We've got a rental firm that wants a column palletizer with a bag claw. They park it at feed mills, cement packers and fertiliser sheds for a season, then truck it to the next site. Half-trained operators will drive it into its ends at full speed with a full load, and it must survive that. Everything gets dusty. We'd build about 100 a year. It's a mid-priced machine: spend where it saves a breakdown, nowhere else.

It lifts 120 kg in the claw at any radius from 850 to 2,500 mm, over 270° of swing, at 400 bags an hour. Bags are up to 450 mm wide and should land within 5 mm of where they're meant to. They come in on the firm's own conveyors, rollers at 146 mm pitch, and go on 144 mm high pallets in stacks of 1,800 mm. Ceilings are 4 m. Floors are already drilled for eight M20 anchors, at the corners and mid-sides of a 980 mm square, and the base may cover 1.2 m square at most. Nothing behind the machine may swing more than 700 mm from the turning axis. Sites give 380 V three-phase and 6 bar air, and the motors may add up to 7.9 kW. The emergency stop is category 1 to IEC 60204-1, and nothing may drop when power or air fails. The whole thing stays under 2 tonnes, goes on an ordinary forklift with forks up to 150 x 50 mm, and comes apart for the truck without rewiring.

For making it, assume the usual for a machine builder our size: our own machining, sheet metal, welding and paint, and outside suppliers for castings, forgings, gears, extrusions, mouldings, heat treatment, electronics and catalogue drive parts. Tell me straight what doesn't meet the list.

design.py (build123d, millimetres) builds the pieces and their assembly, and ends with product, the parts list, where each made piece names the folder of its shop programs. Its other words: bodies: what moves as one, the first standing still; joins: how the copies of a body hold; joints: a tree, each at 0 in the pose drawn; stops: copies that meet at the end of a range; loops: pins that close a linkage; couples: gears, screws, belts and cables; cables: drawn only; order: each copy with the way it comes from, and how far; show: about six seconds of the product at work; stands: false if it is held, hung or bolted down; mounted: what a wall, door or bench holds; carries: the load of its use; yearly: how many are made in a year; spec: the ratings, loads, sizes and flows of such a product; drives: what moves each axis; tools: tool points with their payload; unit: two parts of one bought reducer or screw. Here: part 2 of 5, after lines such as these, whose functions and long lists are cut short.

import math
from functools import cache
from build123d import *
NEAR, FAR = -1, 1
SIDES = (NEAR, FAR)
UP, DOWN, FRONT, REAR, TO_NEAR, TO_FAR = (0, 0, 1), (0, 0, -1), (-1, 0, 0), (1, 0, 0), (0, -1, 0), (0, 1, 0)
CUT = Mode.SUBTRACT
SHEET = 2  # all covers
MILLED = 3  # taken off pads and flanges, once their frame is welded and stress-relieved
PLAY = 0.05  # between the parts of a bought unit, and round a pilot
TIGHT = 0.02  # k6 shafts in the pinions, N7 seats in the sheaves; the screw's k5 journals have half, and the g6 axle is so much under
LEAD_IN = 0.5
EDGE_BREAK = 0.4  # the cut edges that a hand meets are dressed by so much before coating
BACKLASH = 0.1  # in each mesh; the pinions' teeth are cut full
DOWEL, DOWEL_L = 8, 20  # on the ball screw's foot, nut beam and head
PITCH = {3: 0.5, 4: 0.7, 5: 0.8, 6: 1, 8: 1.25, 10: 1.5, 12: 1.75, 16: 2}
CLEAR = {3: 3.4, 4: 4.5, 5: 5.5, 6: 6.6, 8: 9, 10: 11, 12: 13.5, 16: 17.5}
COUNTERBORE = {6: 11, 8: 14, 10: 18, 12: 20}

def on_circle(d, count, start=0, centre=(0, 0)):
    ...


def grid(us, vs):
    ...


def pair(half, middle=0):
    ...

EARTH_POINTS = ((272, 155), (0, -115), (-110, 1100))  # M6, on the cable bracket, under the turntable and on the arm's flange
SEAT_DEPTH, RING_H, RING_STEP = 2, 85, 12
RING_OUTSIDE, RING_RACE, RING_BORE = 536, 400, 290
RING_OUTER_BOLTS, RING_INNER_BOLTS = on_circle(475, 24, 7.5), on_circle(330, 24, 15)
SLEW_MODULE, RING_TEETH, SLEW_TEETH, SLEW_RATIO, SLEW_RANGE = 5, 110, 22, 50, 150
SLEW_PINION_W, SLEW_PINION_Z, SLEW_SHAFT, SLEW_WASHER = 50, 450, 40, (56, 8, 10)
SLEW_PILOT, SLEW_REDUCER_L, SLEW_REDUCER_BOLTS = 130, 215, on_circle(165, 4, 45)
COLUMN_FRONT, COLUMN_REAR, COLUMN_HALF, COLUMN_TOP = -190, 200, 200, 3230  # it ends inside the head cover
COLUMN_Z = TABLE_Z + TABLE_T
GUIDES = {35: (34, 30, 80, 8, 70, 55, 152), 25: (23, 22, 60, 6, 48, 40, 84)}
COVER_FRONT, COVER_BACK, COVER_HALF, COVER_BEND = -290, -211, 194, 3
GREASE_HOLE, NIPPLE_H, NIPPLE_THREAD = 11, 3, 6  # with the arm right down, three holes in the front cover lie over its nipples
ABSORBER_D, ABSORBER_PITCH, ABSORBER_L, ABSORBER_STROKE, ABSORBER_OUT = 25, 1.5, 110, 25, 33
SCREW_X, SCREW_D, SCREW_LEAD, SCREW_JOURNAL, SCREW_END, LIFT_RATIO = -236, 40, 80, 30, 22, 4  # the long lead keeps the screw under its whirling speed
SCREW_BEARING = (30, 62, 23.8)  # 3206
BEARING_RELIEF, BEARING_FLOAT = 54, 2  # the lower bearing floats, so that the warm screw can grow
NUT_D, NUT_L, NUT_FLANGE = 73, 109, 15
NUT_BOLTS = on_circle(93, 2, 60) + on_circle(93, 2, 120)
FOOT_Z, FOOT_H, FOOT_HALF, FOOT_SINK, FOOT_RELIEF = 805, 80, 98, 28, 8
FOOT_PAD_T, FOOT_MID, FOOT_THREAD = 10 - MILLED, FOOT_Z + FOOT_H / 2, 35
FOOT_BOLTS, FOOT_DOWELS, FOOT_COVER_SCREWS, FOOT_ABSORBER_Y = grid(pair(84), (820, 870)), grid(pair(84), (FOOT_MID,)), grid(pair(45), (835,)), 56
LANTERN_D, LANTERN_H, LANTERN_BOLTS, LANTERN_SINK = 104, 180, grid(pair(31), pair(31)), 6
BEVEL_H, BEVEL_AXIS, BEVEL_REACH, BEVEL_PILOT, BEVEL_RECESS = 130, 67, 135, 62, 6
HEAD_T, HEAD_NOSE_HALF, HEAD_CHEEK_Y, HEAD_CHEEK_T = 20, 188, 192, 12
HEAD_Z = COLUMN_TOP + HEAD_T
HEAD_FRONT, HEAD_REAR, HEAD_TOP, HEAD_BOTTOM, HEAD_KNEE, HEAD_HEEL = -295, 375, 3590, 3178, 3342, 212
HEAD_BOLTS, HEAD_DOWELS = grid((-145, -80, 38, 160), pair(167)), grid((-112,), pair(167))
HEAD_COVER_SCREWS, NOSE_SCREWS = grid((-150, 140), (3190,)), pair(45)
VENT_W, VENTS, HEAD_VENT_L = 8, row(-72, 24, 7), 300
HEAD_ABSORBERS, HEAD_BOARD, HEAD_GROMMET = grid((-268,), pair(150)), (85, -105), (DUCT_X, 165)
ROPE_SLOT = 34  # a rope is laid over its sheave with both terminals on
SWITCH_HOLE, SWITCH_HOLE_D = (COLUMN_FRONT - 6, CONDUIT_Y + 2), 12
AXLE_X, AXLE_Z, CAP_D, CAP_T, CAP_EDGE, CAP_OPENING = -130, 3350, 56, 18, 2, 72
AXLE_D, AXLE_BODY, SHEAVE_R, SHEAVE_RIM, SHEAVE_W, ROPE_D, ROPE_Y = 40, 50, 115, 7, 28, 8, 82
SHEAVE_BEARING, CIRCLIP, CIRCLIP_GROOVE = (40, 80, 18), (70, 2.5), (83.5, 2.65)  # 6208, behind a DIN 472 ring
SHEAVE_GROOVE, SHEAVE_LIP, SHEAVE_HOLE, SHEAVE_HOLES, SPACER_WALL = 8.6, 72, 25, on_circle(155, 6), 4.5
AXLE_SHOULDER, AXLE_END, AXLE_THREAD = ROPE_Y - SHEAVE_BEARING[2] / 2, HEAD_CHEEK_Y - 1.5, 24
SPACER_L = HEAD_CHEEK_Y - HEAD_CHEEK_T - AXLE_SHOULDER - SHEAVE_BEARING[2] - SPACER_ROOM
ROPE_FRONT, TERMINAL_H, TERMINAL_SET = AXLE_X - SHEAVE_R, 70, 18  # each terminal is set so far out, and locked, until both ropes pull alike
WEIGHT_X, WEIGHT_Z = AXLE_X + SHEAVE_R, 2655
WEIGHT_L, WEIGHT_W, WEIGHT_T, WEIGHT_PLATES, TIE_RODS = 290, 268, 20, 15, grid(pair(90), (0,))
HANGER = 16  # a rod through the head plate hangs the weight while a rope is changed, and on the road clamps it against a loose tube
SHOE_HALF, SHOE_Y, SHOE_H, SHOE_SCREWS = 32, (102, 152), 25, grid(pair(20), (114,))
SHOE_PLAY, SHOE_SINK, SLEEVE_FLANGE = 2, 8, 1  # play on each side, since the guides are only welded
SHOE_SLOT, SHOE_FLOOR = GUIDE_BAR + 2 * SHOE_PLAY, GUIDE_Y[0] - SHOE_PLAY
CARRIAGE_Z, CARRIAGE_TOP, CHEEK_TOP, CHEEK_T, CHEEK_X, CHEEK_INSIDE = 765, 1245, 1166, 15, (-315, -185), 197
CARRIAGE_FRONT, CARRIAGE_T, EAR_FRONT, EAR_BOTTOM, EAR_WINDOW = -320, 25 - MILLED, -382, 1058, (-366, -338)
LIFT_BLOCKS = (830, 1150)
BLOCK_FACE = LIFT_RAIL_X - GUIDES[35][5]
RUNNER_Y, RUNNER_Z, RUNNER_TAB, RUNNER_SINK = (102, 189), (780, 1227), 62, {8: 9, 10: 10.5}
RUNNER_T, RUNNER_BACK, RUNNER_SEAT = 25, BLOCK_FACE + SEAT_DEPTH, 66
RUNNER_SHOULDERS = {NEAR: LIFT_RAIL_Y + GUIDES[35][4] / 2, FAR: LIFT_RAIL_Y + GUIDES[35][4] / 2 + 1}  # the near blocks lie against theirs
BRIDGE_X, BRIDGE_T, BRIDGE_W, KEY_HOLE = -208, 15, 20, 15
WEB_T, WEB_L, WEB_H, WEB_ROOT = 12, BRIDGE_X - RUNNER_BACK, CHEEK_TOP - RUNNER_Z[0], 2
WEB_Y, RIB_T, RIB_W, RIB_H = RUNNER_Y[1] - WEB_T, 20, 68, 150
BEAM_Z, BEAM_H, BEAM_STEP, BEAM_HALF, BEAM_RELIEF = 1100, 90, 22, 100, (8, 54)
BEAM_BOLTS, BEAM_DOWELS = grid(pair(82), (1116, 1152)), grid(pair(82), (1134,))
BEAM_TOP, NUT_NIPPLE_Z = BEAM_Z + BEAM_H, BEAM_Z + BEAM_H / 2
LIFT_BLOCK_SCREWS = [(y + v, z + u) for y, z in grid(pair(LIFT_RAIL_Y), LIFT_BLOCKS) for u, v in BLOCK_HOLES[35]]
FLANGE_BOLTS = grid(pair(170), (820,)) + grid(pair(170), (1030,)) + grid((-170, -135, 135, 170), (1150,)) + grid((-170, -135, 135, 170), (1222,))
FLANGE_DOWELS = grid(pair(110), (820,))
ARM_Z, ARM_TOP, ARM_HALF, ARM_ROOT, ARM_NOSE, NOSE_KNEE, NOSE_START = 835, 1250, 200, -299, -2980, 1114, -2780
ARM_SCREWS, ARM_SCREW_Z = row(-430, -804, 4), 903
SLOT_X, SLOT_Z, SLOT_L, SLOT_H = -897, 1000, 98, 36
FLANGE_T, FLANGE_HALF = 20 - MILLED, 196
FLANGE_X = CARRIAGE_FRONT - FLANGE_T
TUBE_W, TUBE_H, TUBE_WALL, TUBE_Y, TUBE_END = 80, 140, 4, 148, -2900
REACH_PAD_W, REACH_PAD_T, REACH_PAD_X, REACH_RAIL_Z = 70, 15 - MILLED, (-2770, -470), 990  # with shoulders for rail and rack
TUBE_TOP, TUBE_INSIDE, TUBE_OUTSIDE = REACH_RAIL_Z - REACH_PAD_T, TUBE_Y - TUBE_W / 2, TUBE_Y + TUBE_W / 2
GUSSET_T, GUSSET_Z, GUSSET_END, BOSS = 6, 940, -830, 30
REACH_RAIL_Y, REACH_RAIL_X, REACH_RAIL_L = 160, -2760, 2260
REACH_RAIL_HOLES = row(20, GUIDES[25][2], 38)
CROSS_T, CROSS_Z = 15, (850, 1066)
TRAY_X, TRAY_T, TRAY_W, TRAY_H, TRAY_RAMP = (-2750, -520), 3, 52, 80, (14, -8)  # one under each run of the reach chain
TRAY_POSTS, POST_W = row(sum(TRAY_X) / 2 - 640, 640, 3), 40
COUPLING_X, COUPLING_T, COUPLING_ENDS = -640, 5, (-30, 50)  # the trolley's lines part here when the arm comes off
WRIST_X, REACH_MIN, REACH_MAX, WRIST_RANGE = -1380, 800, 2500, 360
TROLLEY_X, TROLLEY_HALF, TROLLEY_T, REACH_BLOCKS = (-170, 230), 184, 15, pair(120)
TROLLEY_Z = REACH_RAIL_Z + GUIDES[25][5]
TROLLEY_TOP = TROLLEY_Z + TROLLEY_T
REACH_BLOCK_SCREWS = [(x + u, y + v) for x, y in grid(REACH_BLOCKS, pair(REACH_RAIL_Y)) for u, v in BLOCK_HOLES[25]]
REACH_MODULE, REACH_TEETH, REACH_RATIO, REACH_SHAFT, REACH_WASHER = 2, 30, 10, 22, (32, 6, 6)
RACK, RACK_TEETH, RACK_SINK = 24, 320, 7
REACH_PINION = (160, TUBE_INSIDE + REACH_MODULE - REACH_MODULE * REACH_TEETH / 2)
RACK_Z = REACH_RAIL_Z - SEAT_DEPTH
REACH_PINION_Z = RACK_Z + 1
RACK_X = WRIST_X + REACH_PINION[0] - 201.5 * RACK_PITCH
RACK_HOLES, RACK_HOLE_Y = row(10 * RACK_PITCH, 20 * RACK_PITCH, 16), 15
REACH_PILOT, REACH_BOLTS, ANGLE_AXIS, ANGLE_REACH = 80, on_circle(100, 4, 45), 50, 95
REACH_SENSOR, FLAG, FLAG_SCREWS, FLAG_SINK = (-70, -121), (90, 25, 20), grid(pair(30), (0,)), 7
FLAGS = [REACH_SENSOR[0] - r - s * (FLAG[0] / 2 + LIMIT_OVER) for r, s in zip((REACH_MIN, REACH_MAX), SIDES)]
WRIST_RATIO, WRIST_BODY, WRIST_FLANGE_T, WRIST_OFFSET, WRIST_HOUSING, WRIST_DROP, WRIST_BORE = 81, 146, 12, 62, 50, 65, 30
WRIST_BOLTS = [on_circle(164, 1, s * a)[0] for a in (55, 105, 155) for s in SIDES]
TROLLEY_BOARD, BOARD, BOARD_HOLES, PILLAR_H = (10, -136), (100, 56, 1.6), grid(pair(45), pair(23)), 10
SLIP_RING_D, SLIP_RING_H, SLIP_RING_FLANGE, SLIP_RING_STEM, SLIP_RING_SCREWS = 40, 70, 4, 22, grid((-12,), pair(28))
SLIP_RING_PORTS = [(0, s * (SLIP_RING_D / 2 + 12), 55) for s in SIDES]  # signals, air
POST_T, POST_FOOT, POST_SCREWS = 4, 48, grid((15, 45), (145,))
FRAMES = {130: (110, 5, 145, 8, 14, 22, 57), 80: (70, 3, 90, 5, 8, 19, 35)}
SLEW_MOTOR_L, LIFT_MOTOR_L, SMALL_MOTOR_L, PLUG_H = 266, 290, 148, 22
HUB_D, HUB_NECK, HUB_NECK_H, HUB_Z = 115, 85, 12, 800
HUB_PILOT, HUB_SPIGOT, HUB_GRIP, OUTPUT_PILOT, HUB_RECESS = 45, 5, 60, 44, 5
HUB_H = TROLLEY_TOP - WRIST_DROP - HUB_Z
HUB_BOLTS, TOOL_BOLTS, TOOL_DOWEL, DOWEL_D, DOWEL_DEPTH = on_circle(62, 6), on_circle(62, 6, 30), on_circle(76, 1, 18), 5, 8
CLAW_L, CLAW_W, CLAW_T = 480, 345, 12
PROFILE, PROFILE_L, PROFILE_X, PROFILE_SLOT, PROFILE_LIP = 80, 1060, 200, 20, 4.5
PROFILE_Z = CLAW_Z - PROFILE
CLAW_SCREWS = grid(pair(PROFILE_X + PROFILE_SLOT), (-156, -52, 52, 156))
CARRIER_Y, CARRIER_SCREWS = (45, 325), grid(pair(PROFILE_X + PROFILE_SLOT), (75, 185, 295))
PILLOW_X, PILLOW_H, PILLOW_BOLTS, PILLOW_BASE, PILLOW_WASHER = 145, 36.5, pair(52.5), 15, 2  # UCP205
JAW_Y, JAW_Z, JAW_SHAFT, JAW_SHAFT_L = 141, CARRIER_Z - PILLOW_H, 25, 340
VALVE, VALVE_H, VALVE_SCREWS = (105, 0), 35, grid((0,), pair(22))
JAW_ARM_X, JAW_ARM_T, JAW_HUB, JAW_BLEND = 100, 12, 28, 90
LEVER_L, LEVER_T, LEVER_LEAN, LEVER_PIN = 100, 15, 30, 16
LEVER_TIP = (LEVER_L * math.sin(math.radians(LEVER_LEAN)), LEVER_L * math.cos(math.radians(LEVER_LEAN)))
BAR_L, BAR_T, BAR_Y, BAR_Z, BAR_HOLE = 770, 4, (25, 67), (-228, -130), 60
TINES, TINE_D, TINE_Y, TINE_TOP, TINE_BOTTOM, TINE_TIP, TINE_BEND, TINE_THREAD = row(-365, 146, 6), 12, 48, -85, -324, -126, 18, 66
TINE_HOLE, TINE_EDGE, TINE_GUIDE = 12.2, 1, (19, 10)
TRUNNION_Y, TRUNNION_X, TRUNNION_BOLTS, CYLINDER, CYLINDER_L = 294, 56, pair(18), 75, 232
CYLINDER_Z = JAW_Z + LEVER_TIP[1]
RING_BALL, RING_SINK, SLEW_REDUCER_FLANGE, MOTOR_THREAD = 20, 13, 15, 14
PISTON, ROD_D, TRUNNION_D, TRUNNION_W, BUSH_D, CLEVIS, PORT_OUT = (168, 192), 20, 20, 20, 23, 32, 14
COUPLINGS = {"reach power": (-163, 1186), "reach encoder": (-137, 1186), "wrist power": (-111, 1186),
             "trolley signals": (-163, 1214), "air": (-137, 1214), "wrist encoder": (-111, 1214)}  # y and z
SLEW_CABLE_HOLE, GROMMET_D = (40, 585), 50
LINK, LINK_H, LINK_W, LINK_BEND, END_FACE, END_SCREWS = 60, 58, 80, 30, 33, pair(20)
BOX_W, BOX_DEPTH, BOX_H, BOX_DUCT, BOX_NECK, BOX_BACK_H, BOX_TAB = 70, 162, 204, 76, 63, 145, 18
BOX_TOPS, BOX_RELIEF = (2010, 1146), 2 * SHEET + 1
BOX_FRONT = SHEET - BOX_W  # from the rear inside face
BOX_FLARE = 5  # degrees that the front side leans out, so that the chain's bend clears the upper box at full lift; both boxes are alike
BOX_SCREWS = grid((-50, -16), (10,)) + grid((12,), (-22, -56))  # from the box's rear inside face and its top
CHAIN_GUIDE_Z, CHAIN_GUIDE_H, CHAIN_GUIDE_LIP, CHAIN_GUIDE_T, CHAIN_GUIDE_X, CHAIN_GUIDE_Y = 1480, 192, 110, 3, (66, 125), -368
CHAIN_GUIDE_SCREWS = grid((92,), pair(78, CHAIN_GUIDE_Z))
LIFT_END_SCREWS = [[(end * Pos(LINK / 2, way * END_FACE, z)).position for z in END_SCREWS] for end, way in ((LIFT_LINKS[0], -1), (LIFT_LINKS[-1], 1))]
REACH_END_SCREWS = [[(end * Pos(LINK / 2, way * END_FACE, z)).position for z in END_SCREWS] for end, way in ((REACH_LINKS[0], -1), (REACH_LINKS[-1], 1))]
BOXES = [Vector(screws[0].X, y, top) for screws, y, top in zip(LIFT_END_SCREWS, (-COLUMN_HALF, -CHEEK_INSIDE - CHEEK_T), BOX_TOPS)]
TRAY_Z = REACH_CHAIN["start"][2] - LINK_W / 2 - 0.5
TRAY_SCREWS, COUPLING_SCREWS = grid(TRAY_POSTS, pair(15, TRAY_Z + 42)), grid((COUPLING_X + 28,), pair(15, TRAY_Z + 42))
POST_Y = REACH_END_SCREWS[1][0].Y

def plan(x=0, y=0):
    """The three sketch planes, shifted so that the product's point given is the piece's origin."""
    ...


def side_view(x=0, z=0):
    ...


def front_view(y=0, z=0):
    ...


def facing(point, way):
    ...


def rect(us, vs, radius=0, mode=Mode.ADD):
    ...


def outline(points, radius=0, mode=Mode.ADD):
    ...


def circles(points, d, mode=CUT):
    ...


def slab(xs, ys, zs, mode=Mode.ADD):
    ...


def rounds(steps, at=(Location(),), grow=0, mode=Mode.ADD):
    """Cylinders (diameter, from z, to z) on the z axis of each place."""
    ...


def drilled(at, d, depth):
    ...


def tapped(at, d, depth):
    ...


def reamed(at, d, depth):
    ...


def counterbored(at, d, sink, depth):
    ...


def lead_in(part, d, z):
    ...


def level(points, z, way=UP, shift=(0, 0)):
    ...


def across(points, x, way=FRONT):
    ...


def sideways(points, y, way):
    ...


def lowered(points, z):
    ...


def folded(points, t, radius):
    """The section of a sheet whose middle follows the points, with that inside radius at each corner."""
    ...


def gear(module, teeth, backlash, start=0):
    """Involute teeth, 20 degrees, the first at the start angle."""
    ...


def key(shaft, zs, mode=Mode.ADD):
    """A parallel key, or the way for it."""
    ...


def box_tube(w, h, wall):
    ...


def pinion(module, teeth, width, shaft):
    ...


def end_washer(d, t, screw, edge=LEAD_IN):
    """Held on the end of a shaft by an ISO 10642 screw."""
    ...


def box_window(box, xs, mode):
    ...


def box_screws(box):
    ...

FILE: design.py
@cache
def make_screw_foot():
    """Carries the ball screw's lower bearing, the lower shock absorbers and the front cover's lower end."""
    front, back = COVER_FRONT + SHEET - SCREW_X, COLUMN_FRONT - FOOT_PAD_T - SCREW_X
    with BuildPart() as p:
        slab((front, back), pair(FOOT_HALF), (0, FOOT_H))
        rounds([(SCREW_BEARING[1], FOOT_H - SCREW_BEARING[2] - BEARING_FLOAT, FOOT_H), (BEARING_RELIEF, FOOT_H - SCREW_BEARING[2] - FOOT_RELIEF, FOOT_H)], mode=CUT)
        lead_in(p, SCREW_BEARING[1], FOOT_H)
        counterbored(across(lowered(FOOT_BOLTS, FOOT_Z), front), 10, FOOT_SINK, back - front)
        tapped(across(lowered(FOOT_COVER_SCREWS, FOOT_Z), front), 5, 12)
        rounds([(ABSORBER_D, 0, FOOT_THREAD), (ABSORBER_D + 1, FOOT_THREAD, FOOT_H)], level(grid((0,), pair(FOOT_ABSORBER_Y)), 0), mode=CUT)
        reamed(across(lowered(FOOT_DOWELS, FOOT_Z), back, REAR), DOWEL, DOWEL_L / 2 + 1)
    return p.part


# ---------------------------------------------------------------- head


@cache
def make_head_plate():
    nose = COVER_FRONT + SHEET
    with BuildPart() as p:
        with BuildSketch():
            rect((COLUMN_FRONT, COLUMN_REAR), pair(COLUMN_HALF - 0.5), 3)
            rect((nose, 0), pair(HEAD_NOSE_HALF), 6)
            circles([HEAD_GROMMET], GROMMET_D)
            with Locations(*grid((AXLE_X,), pair(ROPE_Y))):
                SlotCenterToCenter(2 * SHEAVE_R, ROPE_SLOT, mode=CUT)
            circles(HEAD_BOLTS, CLEAR[10])
            circles(HEAD_DOWELS, DOWEL)
            circles(HEAD_ABSORBERS, ABSORBER_D)
            circles([(WEIGHT_X, 0)], CLEAR[HANGER])
            circles([SWITCH_HOLE], SWITCH_HOLE_D)
            with Locations((SCREW_X, 0)):
                Circle(BEARING_RELIEF / 2, mode=CUT)
                circles(LANTERN_BOLTS, CLEAR[8])
        extrude(amount=HEAD_T)
        drilled([Pos(SCREW_X, 0, HEAD_T)], SCREW_BEARING[1], LANTERN_SINK)
        lead_in(p, SCREW_BEARING[1], HEAD_T)
        tapped(across(grid(NOSE_SCREWS, (HEAD_T / 2,)), nose), 5, 12)
        tapped(level(BOARD_HOLES, HEAD_T, shift=HEAD_BOARD), 3, 8)
    return p.part


@cache
def make_head_cheek():
    top = AXLE_Z + 35
    with BuildPart() as p:
        with BuildSketch(side_view(AXLE_X, HEAD_Z)):
            outline([(AXLE_X - 30, HEAD_Z), (AXLE_X + 160, HEAD_Z), (AXLE_X + 160, HEAD_Z + 25), (AXLE_X + 50, top), (AXLE_X - 50, top), (AXLE_X - 50, HEAD_Z + 40)])
            circles([(AXLE_X, AXLE_Z)], AXLE_D + 0.4)
            rect(pair(AXLE_D / 2 + 0.2, AXLE_X), (AXLE_Z, top), mode=CUT)
        extrude(amount=HEAD_CHEEK_T / 2, both=True)
    return p.part


@cache
def make_lantern():
    """Clamps the ball screw's upper bearing to the head plate and carries the bevel gearbox."""
    with BuildPart() as p:
        rounds([(LANTERN_D, 0, LANTERN_H)])
        rounds([(BEARING_RELIEF, 0, LANTERN_H), (SCREW_BEARING[1], 0, SCREW_BEARING[2] - LANTERN_SINK), (BEVEL_PILOT, LANTERN_H - BEVEL_RECESS, LANTERN_H)], mode=CUT)
        for d, z in ((SCREW_BEARING[1], 0), (BEVEL_PILOT, LANTERN_H), (LANTERN_D, 0), (LANTERN_D, LANTERN_H)):
            lead_in(p, d, z)
        tapped(level(LANTERN_BOLTS, 0, DOWN) + level(LANTERN_BOLTS, LANTERN_H), 8, 23)
    return p.part


@cache
def make_sheave_axle():
    with BuildPart() as p:
        rounds([(AXLE_D - TIGHT, -AXLE_END, AXLE_END), (AXLE_BODY, -AXLE_SHOULDER, AXLE_SHOULDER)])
        for s in SIDES:
            lead_in(p, AXLE_D - TIGHT, s * AXLE_END)
        tapped([facing((0, 0, s * AXLE_END), (0, 0, s)) for s in SIDES], 10, AXLE_THREAD)
    return p.part


@cache
def make_sheave():
    rim, bottom = SHEAVE_R + SHEAVE_RIM, SHEAVE_R - ROPE_D / 2
    with BuildPart() as p:
        with BuildSketch(Plane.XZ):
            rect((SHEAVE_LIP / 2, rim), pair(SHEAVE_W / 2))
            rect((0, (SHEAVE_BEARING[1] - TIGHT) / 2), (-SHEAVE_BEARING[2] / 2, SHEAVE_W), mode=CUT)
            rect((0, CIRCLIP_GROOVE[0] / 2), (SHEAVE_BEARING[2] / 2, SHEAVE_BEARING[2] / 2 + CIRCLIP_GROOVE[1]), mode=CUT)
            with Locations((bottom + 15, 0)):
                SlotOverall(30, SHEAVE_GROOVE, mode=CUT)
        revolve(axis=Axis.Z)
        lead_in(p, SHEAVE_BEARING[1] - TIGHT, SHEAVE_W / 2)
        drilled(level(SHEAVE_HOLES, SHEAVE_W / 2), SHEAVE_HOLE, SHEAVE_W)
    return p.part


@cache
def make_axle_spacer():
    with BuildPart() as p:
        rounds([(AXLE_BODY, 0, SPACER_L)])
        Hole(AXLE_BODY / 2 - SPACER_WALL)
    return p.part


@cache
def make_axle_cap():
    return end_washer(CAP_D, CAP_T, 10, edge=CAP_EDGE)


def head_profile(inset):
    return [(HEAD_FRONT + inset, HEAD_BOTTOM), (HEAD_FRONT + inset, HEAD_TOP - inset), (HEAD_REAR - inset, HEAD_TOP - inset),
            (HEAD_REAR - inset, HEAD_KNEE + 0.4 * inset), (HEAD_HEEL - 0.7 * inset, HEAD_BOTTOM + 0.7 * inset)]


@cache
def make_head_cover():
    with BuildPart() as p:
        with BuildSketch(side_view(0, HEAD_BOTTOM)):
            add(folded(head_profile(SHEET / 2), SHEET, SHEET))
        extrude(amount=COLUMN_HALF, both=True)
        top, knee, heel = (Vector(x, 0, z - HEAD_BOTTOM) for x, z in head_profile(SHEET / 2)[2:])
        for a, b in ((top, knee), (knee, heel)):  # the lift motor's air comes in at the slope and leaves at the back
            with BuildSketch(Plane((a + b) / 2, x_dir=TO_FAR, z_dir=(b - a).cross(Vector(TO_FAR)))):
                with Locations(*grid((0,), VENTS)):
                    SlotOverall(HEAD_VENT_L, VENT_W)
            extrude(amount=SHEET, both=True, mode=CUT)
    return p.part


@cache
def make_head_cover_side():
    with BuildPart() as p:
        with BuildSketch(side_view(0, HEAD_BOTTOM)):
            outline(head_profile(0), 2 * SHEET)
            circles([(AXLE_X, AXLE_Z)], CAP_OPENING)
            circles(HEAD_COVER_SCREWS, CLEAR[5])
        extrude(amount=SHEET / 2, both=True)
    return p.part


# ---------------------------------------------------------------- counterweight


def weight_plate(holes):
    with BuildPart() as p:
        with BuildSketch():
            RectangleRounded(WEIGHT_L, WEIGHT_W, 10)
            for d, points in holes.items():
                circles(points, d)
        extrude(amount=WEIGHT_T)
    return p.part


def shoe_screws():
    return [(x, s * y) for x, y in SHOE_SCREWS for s in SIDES]


@cache
def make_weight_plate():
    return weight_plate({CLEAR[16]: TIE_RODS})


@cache
def make_weight_base_plate():
    """The tie rods are screwed into it, so that nothing sticks out over the cables."""
    return weight_plate({16: TIE_RODS, 6: shoe_screws()})


@cache
def make_weight_end_plate():
    return weight_plate({CLEAR[16]: TIE_RODS, 6: shoe_screws(), 12: grid((0,), pair(ROPE_Y)), HANGER: [(0, 0)]})


@cache
def make_weight_shoe():
    with BuildPart() as p:
        with BuildSketch(plan(0, SHOE_Y[0])):
            rect(pair(SHOE_HALF), SHOE_Y)
            rect(pair(SHOE_SLOT / 2), (SHOE_FLOOR, SHOE_Y[1]), mode=CUT)
        extrude(amount=SHOE_H)
        counterbored(level(SHOE_SCREWS, SHOE_H, shift=(0, -SHOE_Y[0])), 8, SHOE_SINK, SHOE_H)
    return p.part


# ---------------------------------------------------------------- carriage


def runner_seats():
    """The heights between which a runner is milled: for the lower block, and for the upper block and the nut beam."""
    return [(RUNNER_Z[0] - 15, LIFT_BLOCKS[0] + RUNNER_SEAT), (LIFT_BLOCKS[1] - RUNNER_SEAT, RUNNER_Z[1] + 15)]


def runner(side):
    """Bolted on the two blocks of one rail, inside the front cover."""
    mine = lambda points: across([b for b in lowered(points, CARRIAGE_Z) if b[0] * side > 0], -RUNNER_T)
    with BuildPart() as p:
        with BuildSketch(front_view(0, CARRIAGE_Z)):
            rect([side * y for y in RUNNER_Y], RUNNER_Z)
            rect((side * RUNNER_TAB, side * RUNNER_Y[1]), (BEAM_Z, BEAM_TOP))
        extrude(amount=-RUNNER_T)
        with BuildSketch(front_view(0, CARRIAGE_Z)):
            for zs in runner_seats():
                rect((0, side * RUNNER_SHOULDERS[side]), zs, 10)
        extrude(amount=-SEAT_DEPTH, mode=CUT)
        counterbored(mine(LIFT_BLOCK_SCREWS), 8, RUNNER_SINK[8], RUNNER_T)
        counterbored(mine(BEAM_BOLTS), 10, RUNNER_SINK[10], RUNNER_T)
        drilled(mine(BEAM_DOWELS), DOWEL, RUNNER_T)
    return p.part


@cache
def make_near_runner():
    return runner(NEAR)


@cache
def make_far_runner():
    return runner(FAR)


@cache
def make_carriage_web():
    """Both welds go right through: the runner's from outside, and then the bridge's from inside, on a copper bar in the front cover's slot."""
    with BuildPart() as p:
        slab((0, WEB_L), pair(WEB_H / 2), (0, WEB_T))
        under, over = (edges.sort_by(Axis.X) for edges in p.edges().filter_by(Axis.Y).group_by(Axis.Z))
        chamfer([over[0], under[-1]], WEB_T - WEB_ROOT)
    return p.part


@cache
def make_carriage_rib():
    """Between the blocks, it keeps the runner from twisting on the lower one."""
    with BuildPart() as p:
        slab((0, RIB_T), pair(RIB_W / 2), pair(RIB_H / 2))
    return p.part


@cache
def make_carriage_bridge():
    """Passes through the slot between the front cover and the column."""
    with BuildPart() as p:
        slab(pair(BRIDGE_T / 2), pair(BRIDGE_W / 2), (0, WEB_H))
    return p.part


def carriage_cheek(side):
    with BuildPart() as p:
        with BuildSketch(side_view(CHEEK_X[0], CARRIAGE_Z)):
            rect(CHEEK_X, (CARRIAGE_Z, CHEEK_TOP), 2)
            if side == NEAR:
                rect((EAR_FRONT, CHEEK_X[1]), (EAR_BOTTOM, CHEEK_TOP), 2)
                box_window(BOXES[1], EAR_WINDOW, CUT)
                circles(box_screws(BOXES[1]), 5)
        extrude(amount=CHEEK_T / 2, both=True)
    return p.part


@cache
def make_near_cheek():
    return carriage_cheek(NEAR)


@cache
def make_far_cheek():
    return carriage_cheek(FAR)


@cache
def make_carriage_plate():
    with BuildPart() as p:
        with BuildSketch(front_view(0, CARRIAGE_Z)):
            rect(pair(CHEEK_INSIDE), (CARRIAGE_Z, CARRIAGE_TOP))
            rect(pair(93), (815, 1180), 12, CUT)
            circles(LIFT_BLOCK_SCREWS, KEY_HOLE)  # the block screws go in through these
            circles(FLANGE_BOLTS, 12)
            circles(FLANGE_DOWELS, 10)
        extrude(amount=CARRIAGE_T)
    return p.part


@cache
def make_nut_beam():
    face = BLOCK_FACE - SCREW_X
    back = face - BEAM_STEP + BEAM_H
    with BuildPart() as p:
        with BuildSketch():
            rect((face, back - BEAM_RELIEF[0]), pair(BEAM_HALF))  # passes the limit sensors
            rect((face - BEAM_STEP, face), pair(RUNNER_TAB - 1))
            rect((face, back), pair(BEAM_RELIEF[1]))
        extrude(amount=BEAM_H)
        Hole(NUT_D / 2)
        lead_in(p, NUT_D, BEAM_H)
        tapped(level(NUT_BOLTS, BEAM_H), 10, 23)
        tapped(level(grid((ROPE_FRONT - SCREW_X,), pair(ROPE_Y)), BEAM_H), 12, 22)
        tapped(across(lowered(BEAM_BOLTS, BEAM_Z), face), 10, 21)
        reamed(across(lowered(BEAM_DOWELS, BEAM_Z), face), DOWEL, DOWEL_L / 2 + 1)
        rounds([(COUNTERBORE[6], -NIPPLE_H, 0), (6, face - BEAM_STEP, 0)], across([(0, NUT_NIPPLE_Z - BEAM_Z)], face - BEAM_STEP), mode=CUT)  # grease for the nut
    return p.part


# ---------------------------------------------------------------- arm


@cache
def make_arm_flange():
    with BuildPart() as p:
        with BuildSketch(front_view(0, CARRIAGE_Z)):
            rect(pair(FLANGE_HALF), (CARRIAGE_Z, CARRIAGE_TOP), 3)
            rect(pair(80), (880, 1170), 30, CUT)
            circles(FLANGE_BOLTS, CLEAR[12])
            circles(EARTH_POINTS[2:], 6)
            circles(FLANGE_DOWELS, 10)
        extrude(amount=FLANGE_T)
    return p.part


@cache
def make_arm_tube():
    with BuildPart() as p:
        with BuildSketch(Plane.YZ):
            box_tube(TUBE_W, TUBE_H, TUBE_WALL)
        extrude(amount=FLANGE_X - TUBE_END)
    return p.part

@cache
def make_arm_gusset():
    with BuildPart() as p:
        with BuildSketch(side_view(FLANGE_X, GUSSET_Z)):
            outline([(FLANGE_X, GUSSET_Z), (FLANGE_X, CARRIAGE_TOP - 8), (FLANGE_X - 70, CARRIAGE_TOP - 8), (GUSSET_END, REACH_RAIL_Z - 10), (GUSSET_END, GUSSET_Z)])
            rect(pair(60, FLANGE_X), (BOX_TOPS[1] - BOX_DUCT, BOX_TOPS[1] + 10), 15, CUT)  # the cables' way into the arm
        extrude(amount=GUSSET_T / 2, both=True)
    return p.part


def rack_screws():
    return [(RACK_X + x, TUBE_INSIDE + RACK_HOLE_Y) for x in RACK_HOLES]


def flag_screws():
    return [(flag + x, REACH_SENSOR[1]) for flag in FLAGS for x, _ in FLAG_SCREWS]


def reach_pad(side):
    """The rail lies against the bar's full height, and on the far side the rack against the rail's seat."""
    x, y = REACH_PAD_X[0], side * (TUBE_INSIDE + REACH_PAD_W / 2)
    xs, ys = (0, REACH_PAD_X[1] - x), lambda *span: [side * v - y for v in span]
    rail_screws = [(REACH_RAIL_X + u, side * REACH_RAIL_Y) for u in REACH_RAIL_HOLES]
    with BuildPart() as p:
        slab(xs, pair(REACH_PAD_W / 2), (0, REACH_PAD_T))
        slab(xs, ys(REACH_RAIL_Y + GUIDES[25][0] / 2, TUBE_INSIDE + REACH_PAD_W), (0, REACH_PAD_T + MILLED))
        if side == FAR:
            slab(xs, ys(TUBE_INSIDE, TUBE_INSIDE + RACK), (RACK_Z - TUBE_TOP, REACH_PAD_T), CUT)
        drilled(level(rail_screws + (rack_screws() if side == FAR else flag_screws()), REACH_PAD_T, shift=(-x, -y)), 6, REACH_PAD_T)
    return p.part


@cache
def make_near_reach_pad():
    return reach_pad(NEAR)


@cache
def make_far_reach_pad():
    return reach_pad(FAR)


@cache
def make_cross_plate():
    with BuildPart() as p:
        with BuildSketch(front_view(0, CROSS_Z[0])):
            rect(pair(TUBE_INSIDE), (CROSS_Z[0], TUBE_TOP - 10))
            outline([(-TUBE_INSIDE, TUBE_TOP - 10), (TUBE_INSIDE, TUBE_TOP - 10), (30, CROSS_Z[1]), (-30, CROSS_Z[1])])
            circles([(0, TROLLEY_Z + TROLLEY_T / 2)], ABSORBER_D)
        extrude(amount=CROSS_T / 2, both=True)
    return p.part


@cache
def make_cover_boss():
    with BuildPart() as p:
        with BuildSketch():
            RectangleRounded(BOSS, BOSS, 3)
            Circle(2.5, mode=CUT)
        extrude(amount=ARM_HALF - TUBE_OUTSIDE)
    return p.part


@cache
def make_tray_post():
    with BuildPart() as p:
        with BuildSketch(side_view(TRAY_POSTS[0], GUSSET_Z)):
            rect(pair(POST_W / 2, TRAY_POSTS[0]), (GUSSET_Z, TRAY_Z + TRAY_H - TRAY_T), 3)
            circles(TRAY_SCREWS[:2], 5)
        extrude(amount=GUSSET_T / 2, both=True)
    return p.part


@cache
def make_chain_tray():
    """The links climb on and off over the ramp. The far tray is the near one turned round."""
    m, shift = TRAY_T / 2, lambda points: [(x - sum(TRAY_X) / 2, z - TRAY_Z) for x, z in points]
    with BuildPart() as p:
        with BuildSketch(Plane.YZ):
            add(folded([(m, TRAY_H - TRAY_T), (m, -m), (TRAY_W, -m), (TRAY_W + TRAY_RAMP[0], TRAY_RAMP[1] - m)], TRAY_T, TRAY_T))
        extrude(amount=(TRAY_X[1] - TRAY_X[0]) / 2, both=True)
        drilled(sideways(shift(TRAY_SCREWS + COUPLING_SCREWS + [(s.X, s.Z) for s in REACH_END_SCREWS[0]]), 0, TO_NEAR), CLEAR[5], TRAY_T)
    return p.part


def coupling_holes():
    return across([(y + TUBE_OUTSIDE - TRAY_T, z - TRAY_Z) for y, z in COUPLINGS.values()], COUPLING_T, REAR)


@cache
def make_coupling_bracket():
    """Inside the near tray's wall, and tapped M16 x 1.5 for six couplings."""
    m = COUPLING_T / 2
    with BuildPart() as p:
        with BuildSketch(Plane.XY.offset(6)):
            add(folded([(42, m), (m, m), (m, 92)], COUPLING_T, COUPLING_T))
        extrude(amount=TRAY_H - 10)
        drilled(coupling_holes(), 16, COUPLING_T)
        drilled(sideways([(x - COUPLING_X, z - TRAY_Z) for x, z in COUPLING_SCREWS], 0, TO_NEAR), 5, COUPLING_T)
    return p.part


@cache
def make_limit_flag():
    with BuildPart() as p:
        slab(pair(FLAG[0] / 2), pair(FLAG[1] / 2), (0, FLAG[2]))
        counterbored(level(FLAG_SCREWS, FLAG[2]), 6, FLAG_SINK, FLAG[2])
    return p.part


def nose_profile(inset):
    return [(ARM_ROOT, ARM_TOP - inset), (NOSE_START + 0.3 * inset, ARM_TOP - inset), (ARM_NOSE + inset, NOSE_KNEE - 0.5 * inset), (ARM_NOSE + inset, ARM_Z)]


@cache
def make_arm_cover():
    with BuildPart() as p:
        with BuildSketch(side_view(ARM_ROOT, ARM_Z)):
            add(folded(nose_profile(SHEET / 2), SHEET, SHEET))
        extrude(amount=ARM_HALF, both=True)
    return p.part


def arm_cover_side(side):
    with BuildPart() as p:
        with BuildSketch(side_view(ARM_ROOT, ARM_Z)):
            outline(nose_profile(0) + [(CHEEK_X[0] - 2, ARM_Z), (CHEEK_X[0] - 2, CHEEK_TOP + 2), (ARM_ROOT, CHEEK_TOP + 2)], 2 * SHEET)
            circles(grid(ARM_SCREWS, (ARM_SCREW_Z,)), CLEAR[5])
            with Locations((SLOT_X, SLOT_Z)):  # a grease gun reaches the blocks here
                SlotOverall(SLOT_L, SLOT_H, mode=CUT)
            if side == NEAR:
                rect((EAR_FRONT - 2, ARM_ROOT - 8), (EAR_BOTTOM - 2, CHEEK_TOP + 2), mode=CUT)
        extrude(amount=SHEET / 2, both=True)
    return p.part


@cache
def make_near_arm_side():
    return arm_cover_side(NEAR)


@cache
def make_far_arm_side():
    return arm_cover_side(FAR)


# ---------------------------------------------------------------- cable chain boxes and guide


@cache
def make_chain_box_back():
    """Rear side, top and inner wall, with the tabs that hold the box; the origin is on the wall, at the top."""
    t, m, r = SHEET, SHEET / 2, 2 * SHEET
    with BuildPart() as p:
        with BuildSketch(Plane.YZ):
            outline([(-r, -r), (t - BOX_DEPTH, -r), (t - BOX_DEPTH, -BOX_BACK_H), (-BOX_NECK - r, -BOX_BACK_H), (-BOX_NECK - r, -BOX_DUCT), (-r, -BOX_DUCT)])
        extrude(amount=t)
        with BuildSketch(Plane.XZ.offset(r + BOX_RELIEF)):  # top
            add(folded([(m, -2 * r), (m, -m), (BOX_FRONT + t, -m)], t, t))
        extrude(amount=BOX_DEPTH - t - r - BOX_RELIEF)
        with BuildSketch(Plane.YZ.offset(BOX_FRONT + t)):  # top tab
            add(folded([(-4 * r, -m), (-m, -m), (-m, BOX_TAB)], t, t))
        extrude(amount=BOX_W - r - t - BOX_RELIEF)
        with BuildSketch(Plane.XY.offset(-BOX_DUCT)):  # side tab
            add(folded([(m, -2 * r), (m, -m), (BOX_TAB + t, -m)], t, t))
        extrude(amount=BOX_DUCT - r - BOX_RELIEF)
        with BuildSketch(Plane.XY.offset(-BOX_BACK_H)):  # inner wall
            add(folded([(m, -BOX_NECK - 2 * r), (m, -BOX_NECK - m), (BOX_FRONT + t, -BOX_NECK - m)], t, t))
        extrude(amount=BOX_BACK_H - BOX_DUCT - BOX_RELIEF)
        with BuildSketch(Plane.XZ.offset(BOX_NECK)):  # its end follows the leaning front side
            zs, lean = (-BOX_BACK_H, -BOX_DUCT - BOX_RELIEF), math.tan(math.radians(BOX_FLARE))
            outline([(BOX_FRONT + t, z) for z in zs] + [(BOX_FRONT + t + lean * z, z) for z in zs[::-1]])
        extrude(amount=t)
        drilled(sideways(BOX_SCREWS, -t, TO_NEAR), CLEAR[5], t)
        drilled(across([(s.Y - box.Y, s.Z - box.Z) for box, screws in zip(BOXES, LIFT_END_SCREWS) for s in screws], t, REAR), CLEAR[5], t)
    return p.part


@cache
def make_chain_box_front():
    """Front side and outer wall."""
    t, m, r = SHEET, SHEET / 2, 2 * SHEET
    leaning, toe = Plane((BOX_FRONT + r, 0, 0)).rotated((0, BOX_FLARE, 0)), 3 * r
    foot = leaning.from_local_coords((toe, 0, -BOX_H))
    with BuildPart() as p:
        with BuildSketch(leaning):
            add(folded([(m - r, 0), (m - r, m - BOX_DEPTH), (toe, m - BOX_DEPTH)], t, t))
        extrude(amount=-BOX_H)
        with BuildSketch(leaning.offset(-BOX_DUCT)):
            rect((-r, 0), (-BOX_NECK, 0))
        extrude(amount=-BOX_H, mode=CUT)
        with BuildSketch(Plane.XZ.offset(BOX_DEPTH)):
            outline([(BOX_FRONT + r, 0), (t, 0), (t, -BOX_BACK_H), (foot.X, foot.Z)])
        extrude(amount=-t)
    return p.part


@cache
def make_chain_guide():
    (x0, x1), t = CHAIN_GUIDE_X, CHAIN_GUIDE_T
    out = CHAIN_GUIDE_Y + COLUMN_HALF
    with BuildPart() as p:
        with BuildSketch(plan(x1)):
            add(folded([(x0 + 6, -t / 2), (x1 - t / 2, -t / 2), (x1 - t / 2, out + t / 2), (x0, out + t / 2)], t, t))
        extrude(amount=CHAIN_GUIDE_H / 2, both=True)
        with BuildSketch(Plane.YZ):
            for s in SIDES:
                outline([(-70, s * CHAIN_GUIDE_H / 2), (out, s * CHAIN_GUIDE_H / 2), (out, s * CHAIN_GUIDE_LIP / 2), (out + 40, s * CHAIN_GUIDE_LIP / 2)])
        extrude(amount=x0 - x1, mode=CUT)
        drilled(sideways([(x - x1, z - CHAIN_GUIDE_Z) for x, z in CHAIN_GUIDE_SCREWS], -t, TO_NEAR), CLEAR[5], t)
    return p.part


# ---------------------------------------------------------------- trolley and wrist


@cache
def make_trolley_plate():
    with BuildPart() as p:
        with BuildSketch():
            rect(TROLLEY_X, pair(TROLLEY_HALF), 10)
            Circle(WRIST_BODY / 2, mode=CUT)
            circles(WRIST_BOLTS, 8)
            circles(REACH_BLOCK_SCREWS, CLEAR[6])
            circles(POST_SCREWS, 6)
            circles([REACH_SENSOR], 12)  # M12 x 1 sensor
            with Locations(REACH_PINION):
                Circle(REACH_PILOT / 2, mode=CUT)
                circles(REACH_BOLTS, CLEAR[6])
        extrude(amount=TROLLEY_T)
        for d in (WRIST_BODY, REACH_PILOT):
            lead_in(p, d, TROLLEY_T)
        tapped(level(BOARD_HOLES, TROLLEY_T, shift=TROLLEY_BOARD), 3, 8)
    return p.part


@cache
def make_reach_pinion():
    return pinion(REACH_MODULE, REACH_TEETH, RACK, REACH_SHAFT)


@cache
def make_reach_washer():
    return end_washer(*REACH_WASHER)


@cache
def make_chain_post():
    m = POST_T / 2
    with BuildPart() as p:
        with BuildSketch(Plane.YZ.offset(2)):
            add(folded([(-m, TRAY_Z + TRAY_H - 5 - TROLLEY_TOP), (-m, m), (POST_FOOT, m)], POST_T, POST_T))
        extrude(amount=LINK - 4)
        drilled(level(POST_SCREWS, POST_T, shift=(0, -POST_Y)), CLEAR[6], POST_T)
        drilled(sideways([(s.X - WRIST_X, s.Z - TROLLEY_TOP) for s in REACH_END_SCREWS[1]], 0, TO_FAR), CLEAR[5], POST_T)
    return p.part


@cache
def make_junction_board():
    with BuildPart() as p:
        with BuildSketch():
            RectangleRounded(*BOARD[:2], 3)
            circles(BOARD_HOLES, 3.2)
        extrude(amount=BOARD[2])
    return p.part


@cache
def make_wrist_hub():
    with BuildPart() as p:
        rounds([(HUB_PILOT - PLAY, -HUB_SPIGOT, 0), (HUB_NECK, 0, HUB_NECK_H), (HUB_D, HUB_NECK_H, HUB_H)])
        rounds([(WRIST_BORE, -HUB_SPIGOT, HUB_H), (OUTPUT_PILOT, HUB_H - HUB_RECESS, HUB_H)], mode=CUT)
        for d, z in ((HUB_PILOT - PLAY, -HUB_SPIGOT), (HUB_D, HUB_NECK_H), (HUB_D, HUB_H), (OUTPUT_PILOT, HUB_H)):
            lead_in(p, d, z)
        counterbored(level(HUB_BOLTS, 0, DOWN), 8, HUB_H - HUB_GRIP, HUB_H)
        tapped(level(TOOL_BOLTS, 0, DOWN), 8, 21)
        reamed(level(TOOL_DOWEL, 0, DOWN), DOWEL_D, DOWEL_DEPTH)
    return p.part


# ---------------------------------------------------------------- claw


@cache
def make_claw_plate():
    with BuildPart() as p:
        with BuildSketch():
            RectangleRounded(CLAW_L, CLAW_W, 5)
            Circle(HUB_PILOT / 2, mode=CUT)
            circles(TOOL_BOLTS + CLAW_SCREWS, CLEAR[8])
            circles(TOOL_DOWEL, DOWEL_D + PLAY)
            with Locations(VALVE):
                circles(VALVE_SCREWS, 4)
        extrude(amount=CLAW_T)
        lead_in(p, HUB_PILOT, CLAW_T)
    return p.part


def profile_section():
    """80 x 80 with 8 mm T-slots: the outline and the voids."""
    h, quarter = PROFILE / 2, lambda points, k: [(Vector(*q).rotate(Axis.Z, 90 * k).X, Vector(*q).rotate(Axis.Z, 90 * k).Y) for q in points]
    mouth, e = 4.1, EDGE_BREAK  # the die leaves the lips blunt
    slot = [(mouth + e, 0), (mouth, e), (mouth, PROFILE_LIP - e), (mouth + e, PROFILE_LIP), (10, PROFILE_LIP), (10, 8), (4.5, 14)]
    face = [(1.5 - h, -h)] + [q for x in pair(PROFILE_SLOT) for q in [(x - u, v - h) for u, v in slot] + [(x + u, v - h) for u, v in slot[::-1]]] + [(h - 1.5, -h)]
    side_void = [(-7, 3 - h), (7, 3 - h), (7, -30.5), (13, -24), (13, -17), (-13, -17), (-13, -24), (-7, -30.5)]
    corner_void = [(h - 7.5, 2.5 - h), (h - 2.5, 2.5 - h), (h - 2.5, 7.5 - h), (h - 7.5, 7.5 - h)]
    voids = [quarter(v, k) for v in (side_void, corner_void) for k in range(4)]
    return [q for k in range(4) for q in quarter(face, k)], voids, [((0, 0), 27)] + [(c, 6.8) for c in grid(pair(PROFILE_SLOT), pair(PROFILE_SLOT))]


@cache
def make_claw_profile():
    rim, voids, bores = profile_section()
    with BuildPart() as p:
        with BuildSketch():
            outline(rim)
            for void in voids:
                outline(void, mode=CUT)
            for centre, d in bores:
                circles([centre], d)
        extrude(amount=PROFILE_L / 2, both=True)
    return p.part


def pillow_bolts():
    return grid(pair(PILLOW_X), [JAW_Y + y for y in PILLOW_BOLTS])


def trunnion_bolts():
    return grid(pair(TRUNNION_X), [TRUNNION_Y + y for y in TRUNNION_BOLTS])


@cache
def make_jaw_carrier():
    """Slides along the profiles to suit the bag's width."""
    with BuildPart() as p:
        with BuildSketch(plan(0, JAW_Y)):
            rect(pair(CLAW_L / 2), CARRIER_Y, 5)
            rect(pair(14), pair(70, JAW_Y), 6, CUT)
            rect(pair(CYLINDER / 2 + 4), (TRUNNION_Y - 28, CARRIER_Y[1] + 20), 6, CUT)
            circles(CARRIER_SCREWS + trunnion_bolts(), CLEAR[8])
            circles(pillow_bolts(), 10)
        extrude(amount=CLAW_T)
    return p.part


@cache
def make_trunnion_support():
    high = CYLINDER_Z - PROFILE_Z
    with BuildPart() as p:
        with BuildSketch(Plane.YZ):
            rect(pair(30), (0, 26))
            rect(pair(20), (0, high + 20), 10)
            circles([(0, high)], BUSH_D)
        extrude(amount=TRUNNION_W / 2, both=True)
        tapped(level(grid((0,), TRUNNION_BOLTS), 0, DOWN), 8, 16)
    return p.part


@cache
def make_jaw_shaft():
    with BuildPart() as p:
        rounds([(JAW_SHAFT, -JAW_SHAFT_L / 2, JAW_SHAFT_L / 2)])
        for s in SIDES:
            lead_in(p, JAW_SHAFT, s * JAW_SHAFT_L / 2)
    return p.part


@cache
def make_jaw_lever():
    with BuildPart() as p:
        with BuildSketch(Plane.YZ):
            Circle(JAW_HUB)
            circles([LEVER_TIP], 30, Mode.ADD)
            with Locations(Rot(0, 0, -LEVER_LEAN)):
                outline([(-22, 0), (22, 0), (15, LEVER_L), (-15, LEVER_L)])
            Circle(JAW_SHAFT / 2 + 0.15, mode=CUT)
            circles([LEVER_TIP], LEVER_PIN)
        extrude(amount=LEVER_T / 2, both=True)
    return p.part


@cache
def make_jaw_arm():
    inner, outer, bottom = BAR_Y[0] + BAR_T, BAR_Y[1] - 3, BAR_Z[0] + BAR_T
    knees = [Vector(inner, -88), Vector(outer, -56)]
    with BuildPart() as p:
        with BuildSketch(Plane.YZ) as s:
            outline([(-22, -17), tuple(knees[0])[:2], (inner, bottom + 7), (inner + 7, bottom), (outer, bottom), tuple(knees[1])[:2], (22, 17)])
            fillet([s.vertices().sort_by_distance(knee)[0] for knee in knees], JAW_BLEND)
            Circle(JAW_HUB)
            Circle(JAW_SHAFT / 2 + 0.15, mode=CUT)
        extrude(amount=JAW_ARM_T / 2, both=True)
    return p.part


@cache
def make_jaw_bar():
    (y0, y1), (z0, z1), m = BAR_Y, BAR_Z, BAR_T / 2
    with BuildPart() as p:
        with BuildSketch(front_view(y0, z0)):
            add(folded([(y1, z0 + m), (y0 + m, z0 + m), (y0 + m, z1 - m), (y1, z1 - m)], BAR_T, BAR_T))
        extrude(amount=BAR_L / 2, both=True)
        drilled(sideways([((a + b) / 2, (z1 - z0) / 2) for a, b in zip(TINES, TINES[1:])], 0, TO_NEAR), BAR_HOLE, BAR_T)
        drilled(level(grid(TINES, (TINE_Y - y0,)), z1 - z0), TINE_HOLE, z1 - z0)
        for x in pair(JAW_ARM_X):  # the arms pass through the upper flange
            slab(pair(JAW_ARM_T / 2 + 0.25, x), (0, y1 - y0), (z1 - z0 - 2 * BAR_T - 3, z1 - z0), CUT)
    return p.part


@cache
def make_tine_guide():
    """Welded on each side of the bar's lower flange, and drilled in line with it."""
    with BuildPart() as p:
        hexagon(TINE_GUIDE[0], 0, TINE_GUIDE[1])
        Hole(TINE_HOLE / 2)
    return p.part


@cache
def make_tine():
    """M12 only where two nuts clamp the bar's upper flange: the plain shank takes the bending. The origin is its top."""
    with BuildPart() as p:
        with BuildLine(Plane.YZ):
            FilletPolyline((0, 0), (0, TINE_BOTTOM - TINE_TOP), (TINE_TIP - TINE_Y, TINE_BOTTOM - TINE_TOP), radius=TINE_BEND)
        with BuildSketch():
            Circle(TINE_D / 2)
        sweep()
        chamfer([f.outer_wire().edge() for f in p.faces().filter_by(GeomType.PLANE)], TINE_EDGE)
    return p.part


# ---------------------------------------------------------------- bought parts

CAP_HEADS = {3: (5.5, 2.5), 4: (7, 3), 5: (8.5, 4), 6: (10, 5), 8: (13, 6), 10: (16, 8), 12: (18, 10)}  # head, key
NUTS = {"ISO4032 M8": (13, 6.8), "ISO4032 M12": (18, 10.8), "ISO7040 M16": (24, 14.8), "ISO4035 M12x1": (18, 6)}
BUTTON_HEADS = {5: (9.5, 2.75), 6: (10.5, 3.3)}


def hexagon(across_flats, z0, z1, mode=Mode.ADD):
    extrude(Face(Wire.make_polygon([(*q, z0) for q in on_circle(across_flats / math.cos(math.pi / 6), 6)])), amount=z1 - z0, dir=UP, mode=mode)


@cache
def standard(name):
    kind, size = name.split()
    d, length = (*map(int, size.lstrip("M").split("x")), 0)[:2]
    with BuildPart() as p:
        if name in NUTS:
            hexagon(NUTS[name][0], 0, NUTS[name][1])
            if kind == "ISO7040":
                rounds([(22.6, 0, 19.6)])
            Hole(d / 2)
        elif kind == "ISO7089":
            rounds([(2 * d, 0, PILLOW_WASHER)])
            Hole(d / 2 + 0.25)
        elif kind == "ISO4762":
            rounds([(d, -length, 0), (CAP_HEADS[d][0], 0, d)])
            hexagon(CAP_HEADS[d][1], 0.45 * d, d, CUT)
        elif kind == "ISO7380":
            head, high = BUTTON_HEADS[d]
            rounds([(d, -length, 0)])
            Cone(head / 2, head / 4, high, align=(Align.CENTER, Align.CENTER, Align.MIN))
            hexagon(d - 2, 0.3 * high, high, CUT)
        elif kind == "ISO10642":
            rounds([(d, -length, 0)])
            Cone(d / 2, 1.12 * d, 0.62 * d, align=(Align.CENTER, Align.CENTER, Align.MAX))
            hexagon(0.6 * d, -0.44 * d, 0, CUT)
        elif kind == "ISO4026":
            rounds([(d, -length, 0)])
            hexagon(d / 2, -d / 3, 0, CUT)
        elif kind == "DIN6799":
            rounds([(23, 0, 1.3)])
            Hole(d / 2)
            slab((0, 12), pair(5.2), (0, 1.3), CUT)
        else:
            rounds([(d, -length, 0) if kind == "ROD" else (d, 0, length)])
    return p.part


def thread(at, d, depth, male=False, pitch=None):
    return [{"male": male, "d": d, "pitch": pitch or PITCH[d], "from": list(q.position), "to": list((q * Pos(0, 0, -depth)).position)} for q in at]


@cache
def make_slewing_ring_outer():
    top = RING_H - RING_STEP
    with BuildPart() as p:
        rounds([(RING_OUTSIDE, 0, top)])
        extrude(Pos(0, 0, top) * gear(SLEW_MODULE, RING_TEETH, BACKLASH, 180 / RING_TEETH), amount=SLEW_PINION_W + 7, dir=DOWN)
        Hole(RING_RACE / 2 + 1)
        with Locations((0, 0, RING_H / 2)):
            Torus(RING_RACE / 2, RING_BALL / 2 + PLAY, mode=CUT)
        counterbored(level(RING_OUTER_BOLTS, top), 12, RING_SINK, top)
    return p.part


@cache
def make_slewing_ring_inner():
    """With the row of balls."""
    with BuildPart() as p:
        rounds([(RING_RACE - 2, RING_STEP, RING_H)])
        with Locations((0, 0, RING_H / 2)):
            Torus(RING_RACE / 2, RING_BALL / 2)
        Hole(RING_BORE / 2)
        counterbored(level(RING_INNER_BOLTS, RING_STEP, DOWN), 12, RING_SINK, RING_H)
        rounds([(10, -1, 8), (6.5, 8, 14)], [facing((0, s * RING_BORE / 2, RING_H / 2), (0, -s, 0)) for s in SIDES])  # grease nipples
    return p.part


def rotor_steps(frame, length):
    _, _, _, _, flange, shaft, out = FRAMES[frame]
    return [(shaft, -out, length - 36), (0.5 * frame, flange + 12, length - 50)]


def motor_plugs(frame, length):
    """The mouths of the power plug and the encoder plug."""
    return [(frame / 2 - 1 + PLUG_H, 0, length - back) for back in (50, 14)]


def motor_bolts(frame):
    return on_circle(FRAMES[frame][2], 4, 45)


@cache
def make_motor(frame, length):
    """The flange's face is z = 0, the shaft points to -z and the plugs to +x."""
    pilot, depth, _, screw, flange, _, _ = FRAMES[frame]
    with BuildPart() as p:
        with BuildSketch():
            RectangleRounded(frame, frame, frame / 20)
            circles(motor_bolts(frame), CLEAR[screw])
        extrude(amount=flange)
        with BuildSketch():
            RegularPolygon(frame / 2 - 1, 8, major_radius=False, rotation=22.5)
        extrude(amount=length - 30)
        rounds([(pilot - PLAY, -depth, 0), (frame - 6, length - 30, length)])
        rounds([(20, -PLUG_H - 6, 0)], [facing(q, REAR) for q in motor_plugs(frame, length)])
        rounds(rotor_steps(frame, length), grow=PLAY, mode=CUT)
    return p.part


@cache
def make_motor_shaft(frame, length):
    shaft, out = FRAMES[frame][5:]
    with BuildPart() as p:
        rounds(rotor_steps(frame, length))
        key(shaft, (2 - out, -10))
    return p.part


# The inside of each reducer, as steps along its output's axis and along its input's, which start at the motor's face.
GEARING = {
    "slew": {"frame": 130, "motor": Pos(0, 0, SLEW_REDUCER_L) * Rot(0, 0, 45), "input": [(50, -65, -7), (24, -125, -65)],
             "output": [(SLEW_SHAFT + TIGHT, SLEW_PINION_Z + 1 - COLUMN_Z, 0), (55, SLEW_PINION_Z + SLEW_PINION_W - COLUMN_Z, 60), (110, 60, 110)]},
    "lift": {"frame": 130, "motor": Plane((BEVEL_REACH, 0, BEVEL_AXIS), x_dir=DOWN, z_dir=REAR).location, "input": [(44, -65, -7), (35, -111.5, -65)],
             "output": [(45, -3, BEVEL_H - 6), (70, 15, 35)]},
    "reach": {"frame": 80, "motor": Plane((0, -ANGLE_REACH, ANGLE_AXIS), x_dir=REAR, z_dir=TO_NEAR).location, "input": [(36, -44, -4), (20, -79, -44)],
              "output": [(REACH_SHAFT + TIGHT, REACH_PINION_Z + 1 - TROLLEY_TOP, 0), (30, REACH_PINION_Z + RACK - TROLLEY_TOP, 84), (60, 12, 30)]},
    "wrist": {"frame": 80, "motor": Pos(WRIST_OFFSET, 0, WRIST_HOUSING), "input": [(32, -40, -4), (72, -38, -30)],
              "output": [(OUTPUT_PILOT - PLAY, -WRIST_DROP - 4, -WRIST_DROP), (110, -WRIST_DROP, -45), (124, -45, -15), (50, -15, WRIST_HOUSING - 2)]},
}


def motor_seat(axis):
    g = GEARING[axis]
    return [g["motor"] * q for q in level(motor_bolts(g["frame"]), 0)], FRAMES[g["frame"]][3], MOTOR_THREAD


def hollow_reducer(axis):
    g = GEARING[axis]
    pilot, depth = FRAMES[g["frame"]][:2]
    rounds(g["output"], grow=PLAY, mode=CUT)
    rounds(g["input"], [g["motor"]], grow=PLAY, mode=CUT)
    rounds([(pilot, -depth - 0.5, 0), (g["input"][0][0] - 4, -10, 0)], [g["motor"]], mode=CUT)
    drilled(*motor_seat(axis))


@cache
def make_reducer_input(axis):
    g = GEARING[axis]
    shaft, out = FRAMES[g["frame"]][5:]
    with BuildPart() as p:
        rounds(g["input"])
        rounds([(shaft, -out - 1, 0)], mode=CUT)
        key(shaft, (-out - 1, 0), CUT)
    return p.part


def shaft_end(axis):
    return [facing((0, 0, GEARING[axis]["output"][0][1]), DOWN)]


@cache
def make_reducer_output(axis):
    steps = GEARING[axis]["output"]
    with BuildPart() as p:
        rounds(steps)
        if axis == "lift":
            Hole(SCREW_END / 2)
            key(SCREW_END, steps[0][1:], CUT)
        elif axis == "wrist":
            Hole(WRIST_BORE / 2)
            drilled(level(HUB_BOLTS, -WRIST_DROP, DOWN), 8, 24)
        else:
            key(round(steps[0][0]), (steps[0][1] + 1, steps[1][1] - 1))
            rounds(GEARING[axis]["input"], [GEARING[axis]["motor"]], grow=LEAD_IN, mode=CUT)
            drilled(shaft_end(axis), {"slew": SLEW_WASHER, "reach": REACH_WASHER}[axis][2], 24)
    return p.part


@cache
def make_slew_reducer():
    with BuildPart() as p:
        with BuildSketch():
            RectangleRounded(142, 142, 8)
            circles(SLEW_REDUCER_BOLTS, CLEAR[10])
        extrude(amount=SLEW_REDUCER_FLANGE)
        rounds([(SLEW_PILOT - PLAY, -15, 0), (140, 0, 150)])
        with BuildSketch(Plane.XY.offset(150)):
            RectangleRounded(130, 130, 7, rotation=45)
        extrude(amount=SLEW_REDUCER_L - 150)
        hollow_reducer("slew")
    return p.part


@cache
def make_lift_gearbox():
    with BuildPart() as p:
        with BuildSketch():
            RectangleRounded(LANTERN_D, 110, 6)
            circles(LANTERN_BOLTS, CLEAR[8])
        extrude(amount=BEVEL_H)
        rounds([(BEVEL_PILOT - PLAY, -5, 0)])
        rounds([(90, LANTERN_D / 2 - BEVEL_REACH, 0)], [GEARING["lift"]["motor"]])
        slab((BEVEL_REACH - 50, BEVEL_REACH), pair(65), pair(65, BEVEL_AXIS))
        hollow_reducer("lift")
        drilled([Location()], 36, 5)
    return p.part


@cache
def make_reach_gearbox():
    with BuildPart() as p:
        with BuildSketch():
            RectangleRounded(90, 90, 6)
        extrude(amount=ANGLE_AXIS + 40)
        rounds([(REACH_PILOT - PLAY, -10, 0)])
        rounds([(70, 45 - ANGLE_REACH, 0)], [GEARING["reach"]["motor"]])
        slab(pair(40), (-ANGLE_REACH, 38 - ANGLE_REACH), pair(40, ANGLE_AXIS))
        hollow_reducer("reach")
        drilled(level(REACH_BOLTS, 0, DOWN), 6, 14)
    return p.part

@cache
def make_wrist_reducer():
    with BuildPart() as p:
        with BuildSketch():
            Circle(90)
            circles(WRIST_BOLTS, CLEAR[8])
        extrude(amount=WRIST_FLANGE_T)
        rounds([(WRIST_BODY - PLAY, 7 - WRIST_DROP, 0), (110, 0, WRIST_HOUSING)])
        with BuildSketch():
            rect(pair(42, WRIST_OFFSET), pair(42), 5)
        extrude(amount=WRIST_HOUSING)
        hollow_reducer("wrist")
        Hole(WRIST_BORE / 2)
        drilled(level(SLIP_RING_SCREWS, WRIST_HOUSING), 4, 10)
    return p.part


SLIP_RING_ROTOR = [(24, -SLIP_RING_STEM, 50), (32, 10, 40)]


@cache
def make_slip_ring():
    with BuildPart() as p:
        with BuildSketch():
            RectangleRounded(SLIP_RING_D, 72, 10)
            circles(SLIP_RING_SCREWS, CLEAR[4])
        extrude(amount=SLIP_RING_FLANGE)
        rounds([(SLIP_RING_D, 0, SLIP_RING_H)])
        rounds([(14, -14, -8), (11, -8, 0)], [facing(q, (0, q[1], 0)) for q in SLIP_RING_PORTS])
        rounds(SLIP_RING_ROTOR, grow=PLAY, mode=CUT)
    return p.part


@cache
def make_slip_ring_rotor():
    with BuildPart() as p:
        rounds(SLIP_RING_ROTOR + [(WRIST_BORE + TIGHT, -SLIP_RING_STEM, -4)])
    return p.part


def rail_section(size, grow=0):
    w, h = GUIDES[size][0] / 2 + grow, GUIDES[size][1]
    half = [(w, 0), (w, 0.3 * h), (w - 4, 0.45 * h), (w - 4, 0.6 * h), (w, 0.75 * h), (w, h - 2), (w - 2, h + grow)]
    return half + [(-y, z) for y, z in half[::-1]]
